Subject: Hand-held bicycle chain tool

Hello,

We sell workshop tools to bicycle dealers and home mechanics and need our own chain tool. It must push a rivet out of a roller chain, push it back in to join the chain, and free a stiff link. We expect to sell 100,000 a year. It is a cheap product, sold mainly on price.

It must take 1/2 x 3/32 and 1/2 x 1/8 inch chains to ISO 9633: pitch 12.7 mm, rollers up to 7.8 mm, inside width 2.4 or 3.4 mm, rivets up to 3.65 mm across and 9 mm long, plates 1 mm thick and up to 9.8 mm deep. It should also open 10-speed chains, which are 2.18 mm wide inside and measure 4.04 mm from the outside of one outer plate to the inside of the opposite inner plate. Stiff links need freeing only on the two wider chains.

A tight rivet needs up to 2.5 kN, a stiff link up to 1.4 kN. The user should not have to push harder than 60 N with either hand. He must be able to stop the rivet within half a millimetre, so that it stays in the far plate, and the tool must hold its position when he lets go.

Closed, it must fit a tray pocket of 150 x 65 x 25 mm, weigh under 130 g and hang on a 4 mm hook. The handle must stay on under a pull of 300 N, and any small fitted piece under 50 N. Expect greasy hands, chain oil, degreaser and damp sheds.

We have an assembly shop with light machining and presses. Our suppliers cover plastics, pressings, turned and cold-formed parts, forgings, castings, heat treatment, plating and painting, and catalogue hardware.

Please send us a proposal.

Regards,
Purchasing

# The design

**What the chain and the hand ask for**

The thrust is 2.5 kN to move a rivet and 1.4 kN to ease a stiff link. The travel must exceed a 9 mm rivet. The hand gives 60 N. These are two load cases with different supports. A rivet being driven out can press its outer plate against a solid stop. A stiff link has to be held by its inner plates alone, so the support must fit inside a 2.4 mm gap.

**Getting 2.5 kN from 60 N**

1. *A screw, not a lever.* Plier handles would need a ratio of 2,500/60 = 42. Over 9 mm of rivet the hand would travel 375 mm. A screw has the ratio and also holds its place.

2. *M8 x 1 thread.* Its lead angle is 2.5°, against a friction angle near 10°, so it locks itself. A quarter turn moves the rivet 0.25 mm. Coarse M8 needs only about 3% more torque but moves 0.31 mm. With friction of 0.15 at the thread and tip, torque is about 0.96 mm times thrust, or 2.4 N m at 2.5 kN.

3. *A sliding T-bar.* The bar is 78 mm over its caps. Fixed at its middle, it would give 33 mm to the centre of a cap, and 72 N, which is too much. Slid until a cap meets the screw's head, it gives 55 mm and 44 N. A fixed bar would need 92 mm to reach 60 N. Sixty newtons on the long side is 3.3 N m, so I design the torque path for 3.5 N m. Tight rivets are driven with the bar centred and both caps turned at once, because the holding hand would otherwise need 89 N or more.

4. *The grip stands square to the screw.* In line with it, the holding hand would resist 2.4 N m by friction at about 12 mm radius, some 200 N. Square to it, the middle of the grip is 55 mm from the axis, and 44 N there balances the screw's torque when the bar's long end is beside the grip.

**Seating the chain twice**

5. *Two cradles in one 16 mm gap.* Each is a thin wall with a hollow for the roller. The hollow is 8.05 mm wide and its floor lies 3.9 mm below the screw's axis, so a 7.8 mm roller puts its rivet on that axis. The gap's floor is 5.5 mm below the axis and clears a 9.8 mm plate by 0.6 mm. The body is 13.5 mm thick here; the next rollers start 8.8 mm from the axis, so it passes between them.

6. *The outer cradle only locates.* It stands 2.3 mm from the anvil, room for two 1 mm plates, so the chain lands on the anvil first. It is 1.5 mm thick, which puts its screw-side face 3.8 mm from the anvil. A 10-speed chain spans 4.04 mm and also reaches the anvil. A 2.1 mm wall here would hold it off.

7. *The inner cradle carries the stiff link.* It is 2.1 mm thick. With casting scatter of 0.18 mm and paint it may reach 2.33 mm, and still enters 2.4 mm. At its root, 1,400 N x 5.5 mm over 9.8 mm³ is 790 MPa. That rules out zinc and aluminium, and calls for 42CrMo4 at about 40 HRC, yielding near 1,150 MPa.

8. *Anvil and frame.* The anvil is 7 mm thick, with a 4.2 mm slot through which a 3.65 mm rivet leaves. The frame is a C. At the anvil's foot it is about 10 mm deep and 11 mm thick, and 2.5 kN gives roughly 170 MPa.

**The pushing end**

9. *A separate push pin.* It must pass the plate's hole behind a 3.65 mm rivet, so it is 3.3 mm across. Forming it in one piece with the screw would reduce the 7.35 mm thread blank by 80% in area, and one steel would have to be both a tough screw and a hard tip. A pin of 100Cr6 wire, pressed into the 23MnB4 screw, avoids both. The thrust goes through the seat's floor, not the press fit. The pin carries 290 MPa in its shank and 380 MPa on its 2.9 mm end face.

10. *Travel.* The screw's collar stops on the block with the pin 0.8 mm past the anvil's face, so a rivet can be pushed right out. Backed off 16 mm, the pin clears a chain on either cradle and 7 mm of thread is still engaged. The screw ends in a 6.4 mm plain nose, because an 8 mm thread would foul the inner cradle's hollow.

**A light handle that stays on**

11. *Plastic on a steel tang.* A flat steel handle of 72 x 24 x 5 mm weighs 68 g. The tang and plastic grip that it would replace weigh 29 g, so the tool would reach about 152 g. I use a 13 x 3.6 mm tang, 36 mm long, in a hollow polypropylene core. In bending, 3.5 N m gives it 125 MPa.

12. *Barbs, not screws or rivets.* Seven saw teeth on each edge bite into grooves in the core. Their ledges total about 18 mm², or 17 MPa at 300 N. Pressing needs no hardware.

13. *Soft skin.* Ribs and an edge band of TPE give greasy hands a hold. The band joins all the ribs, so one gate can fill them.

**How each piece is made at 100,000 a year**

- Body: investment cast, because the cradles are too thin to forge to shape. The gate is ground off, and the thread drilled and tapped in a jig that locates on the cradles. It is then hardened, tumbled and painted. Roots are rounded, and the hollows open upward so a slide can form them.
- Screw: cold headed in two blows, thread rolled, drilled and reamed, hardened, blackened and oiled.
- Push pin: cut and pointed from drawn wire, knurled, hardened, blackened.
- Bar: cut from 23MnB4 wire, ends reduced and knurled, toughened, barrel plated with nickel. The smaller ends let the knurl pass the 6.2 mm cross hole.
- Caps: moulded in HDPE, parted at the widest rim.
- Grip: PP first shot with a slide for the socket, TPE second shot over it.
- Bought in: wire, moulding materials and grease. There is no catalogue hardware.

**Order of assembly**

1. Gauge the body's thread against its cradles.
2. Press the finished grip onto the tang until the bolster seats in its neck.
3. Press the pin to the floor of its seat in the screw.
4. Grease the screw and wind it into the block.
5. Push one cap onto the bar, pass the bar through the head, and push on the second cap.
6. Run the full stroke and try a chain.

**Check against the brief**

- ISO 9633 chains: met. At the casting's limits the hollow is 7.87 mm for a 7.8 mm roller, and the slot 2.07 mm for two plates.
- 10-speed opening: met, by 0.24 mm nominally and 0.06 mm on the worst casting.
- Pushing a rivet back in: met. On the widest chain, the 16 mm gap less 6.4 mm of plates and inside width leaves 9.6 mm for a 9 mm rivet standing out toward the screw, with the pin backed off 17 mm.
- 2.5 kN at 60 N or less: met by calculation for the turning hand, 44 N with a greased thread. The holding hand misses. With the bar's long end on the far side, pivoting on the grip's tail, it must push 44 N x 146 mm / 72 mm = 89 N at the neck; with it beside the grip, the bar is still at least 30 mm off the grip's axis, and 44 N x 30 mm / 12 mm = 110 N of friction must keep the grip from twisting. For tight rivets the instructions have the bar centred and turned by both caps at once, with 2.4 N m / 66 mm = 36 N on each, which leaves 2.4 N m / 72 mm = 33 N at each end of the grip; whether one hand can turn it so is still to be tested.
- Stiff link at 1.4 kN: 790 MPa at the root, against 1,150 MPa, is met nominally, leaving out the fillet's notch effect. The thinnest casting sees 940 MPa, and the skin of its root fillet may just yield; to be tested, and if it takes a set, the wall needs a closer casting limit.
- Stop within 0.5 mm, and hold: met, as a quarter turn moves the rivet 0.25 mm and the lead angle of 2.5° is far below the friction angle near 10°.
- Pocket: met, 131 x 56 x 19 mm with the screw in and the bar centred along the grip.
- Mass under 130 g: met, about 113 g (12.4 cm³ of steel is 97 g, plastics 16 g).
- 4 mm hook: met on a straight hook, as the hole is 4.5 mm at its waist. A tightly bent one may bind in the grip's thickness of about 14 mm; to be tested.
- Pulls of 300 N and 50 N: to be tested.
- Greasy hands, oil, degreaser and damp: to be tested, above all the soft skin. The thread and hollows are unpainted and rely on grease and oil. Degreaser strips both, so the instructions must call for fresh grease, and the turning force must be measured on a dry thread too.
- Cheap product: not costed. All seven parts, the cast body first, must be priced at 100,000 a year before release.

**Points still open**

- The inner cradle's root section reaches its yield point near 2 kN, which 35 N on the long bar can produce; on the thinnest casting it is 1.7 kN and 30 N. The instructions say that rivets are driven out only on the outer cradle, and stiff links eased by a quarter turn. The buyer has yet to say whether instructions are enough; if not, the screw needs a torque limiter with a lower setting for stiff links.
- Stiff links must bear on both horns. One horn alone would take a set at 1.4 kN. Whether the hollow always seats the link on both must be worked out, and the horns reshaped if it doesn't.
- Nothing limits the torque. A broken pin means a new screw. I still have to work out what torque breaks it, and to ask the buyer about selling the screw and pin as a spare.

The model that follows backs the screw off with the bar slid to one side, then centres the bar and winds the screw right in, as for a tight rivet. The release waits until both hands have been measured at 2.5 kN with the bar centred.

design.py (build123d, millimetres) builds the pieces and their assembly, and ends with product, the parts list, where each made piece names the folder of its shop programs. Its other words: bodies: what moves as one, the first standing still; joins: how the copies of a body hold; joints: a tree, each at 0 in the pose drawn; holds_by: the pair that keeps a setting, or hand, or load; stops: copies that meet at the end of a range; order: each copy with the way it comes from, and how far; show: about six seconds of the product at work; stands: false if it is held, hung or bolted down; comes_out: pulls right out; yearly: how many are made in a year; spec: the ratings, loads, sizes and flows of such a product; tolerances: datums, sizes and fits that matter, by piece.

FILE: design.py
"""Bicycle chain rivet extractor, lying on its side: the screw runs along X and the grip along -Y."""
from functools import cache
from math import radians, tan
from statistics import mean

from build123d import *


ROLLER_D = 7.8  # the largest roller of an ISO 9633 chain, 1/2 x 3/32 inch
THREAD_D, PITCH = 8, 1  # ISO metric M8 x 1
DRILL_POINT = 118

# Body; its origin is the mouth of the thread. The underside mirrors the top
BODY_L, BLOCK_L, BLOCK_TOP = 42, 19, 6.2
BODY_T, BODY_TAPER = 10.4, 5  # thickness at the screw's axis, and the lean of each face toward the grip
HEEL_Y, HEEL_R, CHIN_Y, CHIN_R = -12.5, 8, -11.5, 3  # the lower corners, under the block and under the anvil
GRIP_X, FOOT_Y, FOOT_W = -22.5, -19, 13
ANVIL_X, ANVIL_TOP, ANVIL_R = -35, 4, 2
FLOOR_Y, ROOT_R, EDGE_R = -5.5, 0.8, 0.5  # the gap's floor clears chain plates 9.8 deep
SWELL_T, SWELL_Y, SWELL_R = 13.5, -3.5, 18  # the body swells under the anvil and both cradles
SWELL_END, SWELL_SLOPE, BLEND_R = -23.6, 25, 2
# The outer cradle only locates: it clears two 1 mm plates, and chains down to 5.5 wide reach the anvil before they touch it.
# The inner one takes the thrust on a stiff link of 3/32 or 1/8 inch chain, 2.4 or 3.4 wide inside.
PLATE_SLOT, OUTER_T = 2.3, 1.5  # the slot between anvil and outer cradle, and that cradle's thickness
CRADLES = {ANVIL_X + PLATE_SLOT + OUTER_T / 2: OUTER_T, -25: 2.1}  # thickness by x
HORN_TOP, HORN_R = 0, 0.6
HOLLOW_D = ROLLER_D + 0.25  # takes the roller as cast; its floor sets the rivet on the axis, and the inner plate's end bears on its rim
EXIT_W, EXIT_FLARE = 4.2, 1  # the anvil's slot passes a 3.65 rivet
MOUTH_D = 8.2  # countersink of the thread
BOLSTER_W, BOLSTER_L, BOLSTER_TAPER = 17, 1.5, 8  # lies flush in the grip's neck, shuts its socket and stops the press
TANG_W, TANG_T, TANG_L, TANG_R, TANG_CHAMFER = 13, 3.6, 36, 0.8, 0.4  # a flat tang, tapered like its socket
BARB_Y, BARB_L, BARB_H = range(10, TANG_L, 4), 2, 0.4  # saw teeth on both its edges bite into the grip

# Screw; its origin is the face of the collar, which stops on the body
HEAD_D, HEAD_END, HEAD_R = 11, 13.5, 0.5
COLLAR_D, COLLAR_L = 9.5, 2
SHANK_L, NOSE_D, NOSE_L, NOSE_CHAMFER = 23.8, 6.4, 2, 0.4  # the plain nose passes through the inner cradle
RELIEF_D, RELIEF_L = 6.7, 2  # lets the thread run in up to the collar
BAR_X, BAR_HOLE, BAR_SINK = 7.5, 6.2, 7.6  # the cross hole is countersunk at both ends
SEAT_D, SEAT_L, SEAT_DRILL, SEAT_DEPTH = 3.3, 7.5, 3.1, 8  # the pin's seat, drilled and reamed
TIP = -SHANK_L - NOSE_L
STROKE = 16  # draws the pin clear of a chain on either cradle

# Push pin; its origin is the screw's tip
PIN_D, PIN_OUT, PIN_CHAMFER = SEAT_D, 10, 0.2
KNURL_D, KNURL_Z, KNURL_L = 3.4, 2, 4  # the crests of a fine straight knurl, which cut their own grooves in the seat
KNURL_OVER = 0.08  # the crests may be rolled so much larger, and never smaller
PIN_LEAD, PIN_LEAD_D, PIN_END_D = 1, 2.8, 1  # its tail is pointed to bear on the seat's floor

# T-bar and caps
BAR_D, BAR_L, BAR_CHAMFER = 6, 71, 0.5
BAR_END_D, BAR_END_L, BAR_STEP_L = 5.6, 6, 0.5  # the ends are reduced, so that their knurl, 5.9 over its crests, passes the cross hole
BAR_SHIFT = 0  # the bar is centred, to be turned by both caps
CAP_D, CAP_MOUTH_D, CAP_L, CAP_DOME, CAP_R = 11.5, 9.5, 10.5, 1.2, 0.4
CAP_DEPTH, CAP_FIT = 8, 0.1  # the socket is stretched over the bar's knurled end
CAP_LEAD, CAP_DRAFT = 3, 5  # the socket's lead-in
CAP_Y = BAR_L / 2 - CAP_DEPTH

# Grip; its origin is the middle of its neck. The underside mirrors the top
GRIP_WIDTHS = {0: 20, -5: 21, -18: 23.5, -30.5: 24.5, -43: 24.5, -54: 23, -62: 20.5, -67: 18, -72: 13}  # of its oval sections, by y
GRIP_OVAL, GRIP_DRAFT = 0.76, 2  # thickness over width
GRIP_TAIL = [(5.5, -68), (0, -71.2)]  # the core's outline round the hanging hole
RIB_Y, RIB_W = (-5, -30.5, -54), 2.8  # soft ribs across both faces
BAND_W, BAND_T = 8.6, 2  # the soft bead round the edge
BAND_SINK, RIB_T = 1.8, 1.2  # how deep the bead and the ribs lie in the core
EYE_Y, EYE_D, EYE_DRAFT, EYE_R = -65.8, 4.5, 8, 1.2  # the hanging hole flares from a waist
SOCKET_W, SOCKET_T, SOCKET_R, SOCKET_L, SOCKET_DRAFT = 8.4, 10.6, 1.5, 61, 0.6  # cores the grip out
GROOVE_FIT = 0.15  # a groove in each side of the socket grips the tang's edge all along it
GROOVE_LEAD, GROOVE_FLARE = 1.5, 30  # the grooves' lead-in

GRIP_L, GRIP_W = -min(GRIP_WIDTHS), max(GRIP_WIDTHS.values())
GRIP_WIDEST = mean(y for y, width in GRIP_WIDTHS.items() if width == GRIP_W)
AXIS_Z = GRIP_W * GRIP_OVAL / 2


def slope(degrees):
    return tan(radians(degrees))


def flank(y):
    """The point of the body's upper face at y, as (y, z)."""
    return y, BODY_T / 2 + y * slope(BODY_TAPER)


def nearest(sketch, x, y):
    return sketch.vertices().sort_by_distance((x, y, 0))[0]


def seat_floor(d):
    """How deep the drill's cone lies in the screw's tip at diameter d."""
    return SEAT_DEPTH + (SEAT_DRILL - d) / 2 / slope(DRILL_POINT / 2)


@cache
def make_chain_way():
    """The room for the chain's roller and the leaving rivet, open toward +Y."""
    with BuildPart() as way:
        with BuildSketch(Plane.YZ.offset(-BODY_L)):
            SlotCenterPoint((BLOCK_TOP, 0), (0, 0), EXIT_W)
            with Locations((ANVIL_TOP, 0)):
                Trapezoid(EXIT_W + 4 * EXIT_FLARE, 2 * EXIT_FLARE, 45, rotation=90)
        extrude(amount=BODY_L + ANVIL_X + ROOT_R)
        with BuildSketch(Plane.YZ.offset(ANVIL_X + ROOT_R)):
            SlotCenterPoint((BLOCK_TOP, 0), ((HOLLOW_D - ROLLER_D) / 2, 0), HOLLOW_D)
        extrude(amount=-ANVIL_X - BLOCK_L - 2 * ROOT_R)
    return way.part


def tang_section(y, bite=0):
    """The tang's width, thickness and corner radius at depth y in the grip."""
    lean = (y - BOLSTER_L) * slope(SOCKET_DRAFT)
    return TANG_W + 2 * (bite - lean), TANG_T - 2 * lean, TANG_R - lean


def make_bolster():
    """An oval plate whose rim leans in, to lead it into the grip's neck."""
    with BuildPart() as bolster:
        for y in (0, BOLSTER_L):
            lean = y * slope(BOLSTER_TAPER)
            with BuildSketch(Plane.XZ.offset(y)):
                Ellipse(BOLSTER_W / 2 - lean, BOLSTER_W * GRIP_OVAL / 2 - lean)
        loft()
    return bolster.part


def make_tang():
    """An oval bolster and a flat tang with barbed edges."""
    with BuildPart() as tang:
        add(make_bolster())
        with BuildSketch(Plane.XZ.offset(BOLSTER_L)):
            RectangleRounded(*tang_section(BOLSTER_L))
        extrude(amount=TANG_L, taper=SOCKET_DRAFT)
        fillet([e for face in tang.faces() for wire in face.inner_wires() for e in wire.edges()], EDGE_R)
        chamfer(tang.edges().group_by(Axis.Y)[0], TANG_CHAMFER)
        for y in BARB_Y:
            for depth, bite in ((y, BARB_H), (y + BARB_L, 0)):
                with BuildSketch(Plane.XZ.offset(depth)):
                    RectangleRounded(*tang_section(depth, bite))
            loft()
    return tang.part


@cache
def make_casting():
    """The body before its thread is cut."""
    with BuildPart() as body:
        # Upper half: the swell round the chain's seat, blended into the tapered flank
        with BuildSketch(Plane.YZ):
            with Locations((SWELL_Y, SWELL_T / 2 - SWELL_R)):
                Circle(SWELL_R)
            split(bisect_by=Plane.XZ, keep=Keep.BOTTOM)
        extrude(amount=-BODY_L - 1)
        split(bisect_by=Plane((SWELL_END, 0, SWELL_T / 2), z_dir=(-slope(SWELL_SLOPE), 0, -1)))
        fillet(body.edges().filter_by(GeomType.ELLIPSE), BLEND_R)
        with BuildSketch(Plane.YZ):
            Polygon((FOOT_Y, 0), (FOOT_Y + BODY_L, 0), flank(FOOT_Y + BODY_L), flank(FOOT_Y), align=None)
        extrude(amount=-BODY_L - 1)
        fillet([e for e in body.edges(Select.NEW) if e.center().Z > 1 and e.center().X > -BODY_L], BLEND_R)
        # The outline, with anvil, cradles and block
        with BuildSketch() as outline:
            Polygon((0, BLOCK_TOP), (-BLOCK_L, BLOCK_TOP), (-BLOCK_L, FLOOR_Y), (ANVIL_X, FLOOR_Y), (ANVIL_X, ANVIL_TOP), (-BODY_L, ANVIL_TOP),
                    (-BODY_L, CHIN_Y), (GRIP_X - FOOT_W / 2, FOOT_Y), (GRIP_X + FOOT_W / 2, FOOT_Y), (0, HEEL_Y), align=None)
            for x, thickness in CRADLES.items():
                with Locations((x, FLOOR_Y)):
                    Rectangle(thickness, HORN_TOP - FLOOR_Y, align=(Align.CENTER, Align.MIN))
            fillet(nearest(outline, 0, HEEL_Y), HEEL_R)
            fillet(nearest(outline, -BODY_L, CHIN_Y), CHIN_R)
            fillet(nearest(outline, -BODY_L, ANVIL_TOP), ANVIL_R)
            fillet(nearest(outline, ANVIL_X, ANVIL_TOP), ROOT_R)
            fillet([v for v in outline.vertices() if round(v.Y, 2) == HORN_TOP], HORN_R)
            fillet([v for v in outline.vertices() if round(v.Y, 2) in (FLOOR_Y, BLOCK_TOP, FOOT_Y)], ROOT_R)
        extrude(amount=SWELL_T, mode=Mode.INTERSECT)
        walls = body.faces().filter_by(lambda f: abs(f.normal_at().Z) < 0.01)
        fillet([e for f in walls for e in f.edges() if min(v.Z for v in e.vertices()) > 1], EDGE_R)
        mirror(about=Plane.XY)
        add(make_chain_way(), mode=Mode.SUBTRACT)
        with Locations((GRIP_X, FOOT_Y)):
            add(make_tang())
    return body.part


def make_body():
    with BuildPart() as body:
        add(make_casting())
        with Locations(Plane.YZ):
            CounterSinkHole(THREAD_D / 2, MOUTH_D / 2, BLOCK_L, counter_sink_angle=90)
    return body.part


def make_screw():
    """Its axis is Z, with the head up."""
    with BuildPart() as screw:
        with BuildSketch(Plane.XZ):
            for d, start, end in ((RELIEF_D, -RELIEF_L, 0), (COLLAR_D, 0, COLLAR_L), (HEAD_D, COLLAR_L, HEAD_END)):
                with Locations((0, start)):
                    Rectangle(d / 2, end - start, align=Align.MIN)
            Polygon((0, TIP), (NOSE_D / 2, TIP), (NOSE_D / 2, -SHANK_L), (THREAD_D / 2, (THREAD_D - NOSE_D) / 2 - SHANK_L),
                    (THREAD_D / 2, -RELIEF_L), (0, -RELIEF_L), align=None)
            with Locations((0, TIP)):
                Polygon((0, 0), (SEAT_D / 2, 0), (SEAT_D / 2, SEAT_L), (SEAT_DRILL / 2, SEAT_L), (SEAT_DRILL / 2, SEAT_DEPTH), (0, seat_floor(0)),
                        align=None, mode=Mode.SUBTRACT)
        revolve(axis=Axis.Z)
        fillet(screw.edges().filter_by(GeomType.CIRCLE).group_by(SortBy.RADIUS)[-1], HEAD_R)
        chamfer(screw.edges().group_by(Axis.Z)[0].sort_by(SortBy.RADIUS)[-1], NOSE_CHAMFER)
        with Locations(*[Plane((0, side * HEAD_D / 2, BAR_X), z_dir=(0, side, 0)) for side in (-1, 1)]):
            CounterSinkHole(BAR_HOLE / 2, BAR_SINK / 2, HEAD_D / 2, counter_sink_angle=90)
    return screw.part


def pin_profile():
    """The pin's outline as (r, z), from its working end to its tail."""
    r, lead_end, end = PIN_D / 2, seat_floor(PIN_LEAD_D), seat_floor(PIN_END_D)
    return [(0, -PIN_OUT), (r - PIN_CHAMFER, -PIN_OUT), (r, PIN_CHAMFER - PIN_OUT), (r, lead_end - PIN_LEAD), (PIN_LEAD_D / 2, lead_end),
            (PIN_END_D / 2, end), (0, end)]


def make_push_pin():
    """Its axis is Z, with the working end down; the knurl is a plain band"""
    with BuildPart() as pin:
        with BuildSketch(Plane.XZ):
            Polygon(*pin_profile(), align=None)
            with Locations((0, KNURL_Z)):
                Rectangle(KNURL_D / 2, KNURL_L, align=Align.MIN)
        revolve(axis=Axis.Z)
    return pin.part


def bar_profile():
    """The bar's outline as (r, z), from one end of its axis to the other."""
    step = BAR_L / 2 - BAR_END_L
    half = [(BAR_D / 2, step - BAR_STEP_L), (BAR_END_D / 2, step), (BAR_END_D / 2, BAR_L / 2 - BAR_CHAMFER),
            (BAR_END_D / 2 - BAR_CHAMFER, BAR_L / 2), (0, BAR_L / 2)]
    return [(r, -z) for r, z in half[::-1]] + half


def make_bar():
    with BuildPart() as bar:
        with BuildSketch(Plane.XZ):
            Polygon(*bar_profile(), align=None)
        revolve(axis=Axis.Z)
    return bar.part


def make_cap():
    """Its axis is Z, with the mouth at the origin."""
    bore = (BAR_END_D - CAP_FIT) / 2
    with BuildPart() as cap:
        with BuildSketch(Plane.XZ):
            with BuildLine():
                Polyline((0, CAP_L + CAP_DOME), (0, CAP_DEPTH), (bore, CAP_DEPTH), (bore, CAP_LEAD), (bore + CAP_LEAD * slope(CAP_DRAFT), 0),
                         (CAP_MOUTH_D / 2, 0), (CAP_D / 2, CAP_L))
                TangentArc((0, CAP_L + CAP_DOME), (CAP_D / 2, CAP_L), tangent=(1, 0))
            make_face()
        revolve(axis=Axis.Z)
        fillet(cap.edges().filter_by(GeomType.CIRCLE).filter_by(lambda e: e.is_closed and e.radius > CAP_MOUTH_D / 2 - CAP_R), CAP_R)
        fillet(cap.edges().filter_by_position(Axis.Z, CAP_DEPTH - CAP_R, CAP_DEPTH + CAP_R).filter_by(GeomType.CIRCLE), BAR_CHAMFER)
    return cap.part


@cache
def make_barrel():
    """The grip's outer form."""
    with BuildPart() as barrel:
        for y, width in GRIP_WIDTHS.items():
            with BuildSketch(Plane.XZ.offset(-y)):
                Ellipse(width / 2, width * GRIP_OVAL / 2)
        loft()
    return barrel.part


def core_edge(z=0):
    """The core's outline at height z, from one side of the neck round the tail to the other."""
    lean = z * slope(GRIP_DRAFT)
    side = [(width / 2 - BAND_SINK - lean, y) for y, width in GRIP_WIDTHS.items() if y > EYE_Y]
    side += [(max(x - lean, 0), y + lean) for x, y in GRIP_TAIL]
    return Spline(*side, *[(-x, y) for x, y in side[-2::-1]])


@cache
def make_band_room():
    """What lies outside the core's edge, behind the neck."""
    with BuildPart() as room:
        for z in (0, GRIP_W / 2):
            with BuildSketch(Plane.XY.offset(z)):
                with BuildLine():
                    edge = core_edge(z)
                    Line(edge @ 1, edge @ 0)
                make_face()
        land = loft(mode=Mode.PRIVATE)
        with BuildSketch(Plane.YZ):
            with Locations((RIB_Y[0], 0)):
                Rectangle(2 * GRIP_L, GRIP_W / 2, align=(Align.MAX, Align.MIN))
        extrude(amount=GRIP_W, both=True)
        add(land, mode=Mode.SUBTRACT)
        mirror(about=Plane.XY)
    return room.part


@cache
def make_socket():
    """A recess for the bolster, the hollow behind it, and the grooves for the tang with their lead-in."""
    with BuildPart() as socket:
        add(make_bolster())
        for section in ((SOCKET_W, SOCKET_T, SOCKET_R), (TANG_W - GROOVE_FIT, TANG_T - GROOVE_FIT, TANG_R)):
            with BuildSketch(Plane.XZ.offset(BOLSTER_L)):
                RectangleRounded(*section)
            extrude(amount=SOCKET_L - BOLSTER_L, taper=SOCKET_DRAFT)
        with BuildSketch(Plane.XZ.offset(BOLSTER_L)):
            RectangleRounded(TANG_W + 2 * EDGE_R, TANG_T + 2 * EDGE_R, TANG_R + EDGE_R)
        extrude(amount=GROOVE_LEAD, taper=GROOVE_FLARE)
    return socket.part


@cache
def make_rib_room():
    """What lies outside the floors of the ribs' grooves."""
    with BuildPart() as room:
        for y in RIB_Y:
            with BuildSketch(Plane.XZ.offset(-y)):
                Rectangle(2 * GRIP_W, 2 * GRIP_W)
                Ellipse(GRIP_WIDTHS[y] / 2 - RIB_T, GRIP_WIDTHS[y] * GRIP_OVAL / 2 - RIB_T, mode=Mode.SUBTRACT)
            extrude(amount=RIB_W)
    return room.part


@cache
def make_bead():
    """An oval bead along the core's edge; its outer half is the skin's band."""
    with BuildPart() as bead:
        with BuildLine():
            path = core_edge()
        with BuildSketch(Plane(path @ 0, x_dir=(0, 0, 1), z_dir=path % 0)):
            Ellipse(BAND_W / 2, BAND_T)
        sweep()
        split(bisect_by=Plane.XZ.offset(-RIB_Y[0]))
    return bead.part


@cache
def make_core_form():
    """The grip core without its socket."""
    with BuildPart() as form:
        add(make_barrel())
        with BuildSketch():
            with Locations((0, EYE_Y)):
                Circle(EYE_D / 2)
        extrude(amount=GRIP_W / 2, both=True, taper=-EYE_DRAFT, mode=Mode.SUBTRACT)
        fillet([e for e in form.edges(Select.LAST) if e.geom_type == GeomType.BSPLINE], EYE_R)
        add(make_band_room(), mode=Mode.SUBTRACT)
        add(make_rib_room(), mode=Mode.SUBTRACT)
    return form.part


def make_grip_core():
    """The hard first shot."""
    with BuildPart() as core:
        add(make_core_form())
        add(make_socket(), mode=Mode.SUBTRACT)
    return core.part


def make_grip_skin():
    """The soft second shot: three ribs, joined by the band."""
    with BuildPart() as skin:
        add(make_barrel())
        add(make_rib_room(), mode=Mode.INTERSECT)
        add(make_bead() & make_band_room())
    return skin.part


if __name__ == "__main__":
    cap = make_cap()
    assembly = Compound(children=[
        Location((0, 0, AXIS_Z)) * make_body(),  # Body-1
        Location((GRIP_X, FOOT_Y, AXIS_Z)) * make_grip_core(),  # Grip core-1
        Location((GRIP_X, FOOT_Y, AXIS_Z)) * make_grip_skin(),  # Grip skin-1
        Location((0, 0, AXIS_Z), (0, 90, 0)) * make_screw(),  # Screw-1
        Location((TIP, 0, AXIS_Z), (0, 90, 0)) * make_push_pin(),  # Push pin-1
        Location((BAR_X, BAR_SHIFT, AXIS_Z), (90, 0, 0)) * make_bar(),  # Bar-1
        Location((BAR_X, BAR_SHIFT - CAP_Y, AXIS_Z), (90, 0, 0)) * cap,  # Cap-1
        Location((BAR_X, BAR_SHIFT + CAP_Y, AXIS_Z), (-90, 0, 0)) * cap,  # Cap-2
    ])

BAR_RANGE = [HEAD_D / 2 - CAP_Y - BAR_SHIFT, CAP_Y - HEAD_D / 2 - BAR_SHIFT]
DEG_PER_MM = 360 / PITCH

product = {
    "name": "Bicycle chain rivet extractor",
    "yearly": 100000,
    "pieces": {
        "Body": {"folder": "body", "material": "alloy steel 42CrMo4", "finish": "black paint",
                 "threads": [{"male": False, "d": THREAD_D, "pitch": PITCH, "from": [0, 0, 0], "to": [-BLOCK_L, 0, 0]}]},
        "Grip core": {"folder": "grip_core", "material": "PP", "finish": "#aab1b1 plastic"},
        "Grip skin": {"folder": "grip_skin", "material": "TPE", "finish": "#0a9fe0 plastic"},
        "Screw": {"folder": "screw", "material": "bolt steel 23MnB4", "finish": "blackened steel",
                  "threads": [{"male": True, "d": THREAD_D, "pitch": PITCH, "from": [0, 0, -SHANK_L], "to": [0, 0, -RELIEF_L]}]},
        "Push pin": {"folder": "push_pin", "material": "bearing steel 100Cr6", "finish": "blackened steel"},
        "Bar": {"folder": "bar", "material": "bolt steel 23MnB4", "finish": "nickel"},
        "Cap": {"folder": "cap", "material": "HDPE", "finish": "black plastic"},
    },
    "bodies": {"frame": ["Body-1", "Grip core-1", "Grip skin-1"], "screw": ["Screw-1", "Push pin-1"], "bar": ["Bar-1", "Cap-1", "Cap-2"]},
    "joins": [["Grip skin-1", "Grip core-1", "overmould"],
              ["Grip core-1", "Body-1", "press"],  # driven over the barbed tang, up to the bolster
              ["Push pin-1", "Screw-1", "press"], ["Cap-1", "Bar-1", "press"], ["Cap-2", "Bar-1", "press"]],
    "joints": [
        {"name": "feed", "type": "screw", "on": "frame", "moves": "screw", "at": [0, 0, AXIS_Z], "axis": [-1, 0, 0], "pitch": PITCH,
         "range": [-SHANK_L * DEG_PER_MM, 0], "comes_out": True},
        {"name": "bar", "type": "turn-slide", "on": "screw", "moves": "bar", "at": [BAR_X, 0, AXIS_Z], "axis": [0, 1, 0],
         "range": BAR_RANGE, "holds_by": "hand"},  # the bar slides and spins freely between its caps
    ],
    "stops": [{"joint": "feed", "at": 0, "between": ["Screw-1", "Body-1"]},
              {"joint": "bar.slide", "at": BAR_RANGE[0], "between": ["Cap-2", "Screw-1"]},
              {"joint": "bar.slide", "at": BAR_RANGE[1], "between": ["Cap-1", "Screw-1"]}],
    "order": [
        {"put": ["Body-1"]},
        {"group": "grip", "steps": [{"put": ["Grip core-1"]}, {"put": ["Grip skin-1"], "from": [0, 0, 1], "travel": 25}]},
        {"put": ["@grip"], "from": [0, -1, 0], "travel": 40},
        {"group": "spindle", "steps": [{"put": ["Screw-1"]}, {"put": ["Push pin-1"], "from": [-1, 0, 0], "travel": 12}]},
        {"put": ["@spindle"], "from": [1, 0, 0], "travel": 40},  # greased and wound in along its thread
        {"group": "handle", "steps": [{"put": ["Bar-1"]}, {"put": ["Cap-1"], "from": [0, -1, 0], "travel": 12}]},
        {"put": ["@handle"], "from": [0, -1, 0], "travel": 50},
        {"put": ["Cap-2"], "from": [0, 1, 0], "travel": 12},
    ],

    # backed off with the bar slid to one side, driven in with it centred
    "show": [{"move": {"bar.slide": BAR_RANGE[1]}, "seconds": 0.5}, {"move": {"feed": -STROKE * DEG_PER_MM}, "seconds": 2.5},
             {"move": {"bar.slide": -BAR_SHIFT}, "seconds": 0.5}, {"move": {"feed": 0}, "seconds": 3}],
    "stands": False,
    "tolerances": {"Push pin": {"features": [{"at": [KNURL_D / 2, 0, KNURL_Z + KNURL_L / 2], "size": [0, KNURL_OVER]}]}},

    # 2500 N drive a rivet out against the anvil, 1400 N ease a stiff link on the inner cradle; the chain isn't drawn
    "spec": {"grams": 100, "work": [{"drive": "feed", "by": "hand", "out": "feed", "travel": 14, "newtons": 2500}],
             "loads": [{"joint": "feed", "newton_metres": 3.5}, {"on": "Grip core-1", "newtons": 300, "way": [0, -1, 0]},
                       {"on": "Cap-1", "newtons": 50, "way": [0, -1, 0]}, {"on": "Cap-2", "newtons": 150, "way": [0, 0, 1]},
                       {"on": "Body-1", "newtons": 2500, "way": [-1, 0, 0], "at": [ANVIL_X, 0, AXIS_Z + EXIT_W / 2]},
                       {"on": "Body-1", "newtons": 1400, "way": [-1, 0, 0], "at": [max(CRADLES), HORN_TOP, AXIS_Z + HOLLOW_D / 2]}]},
}
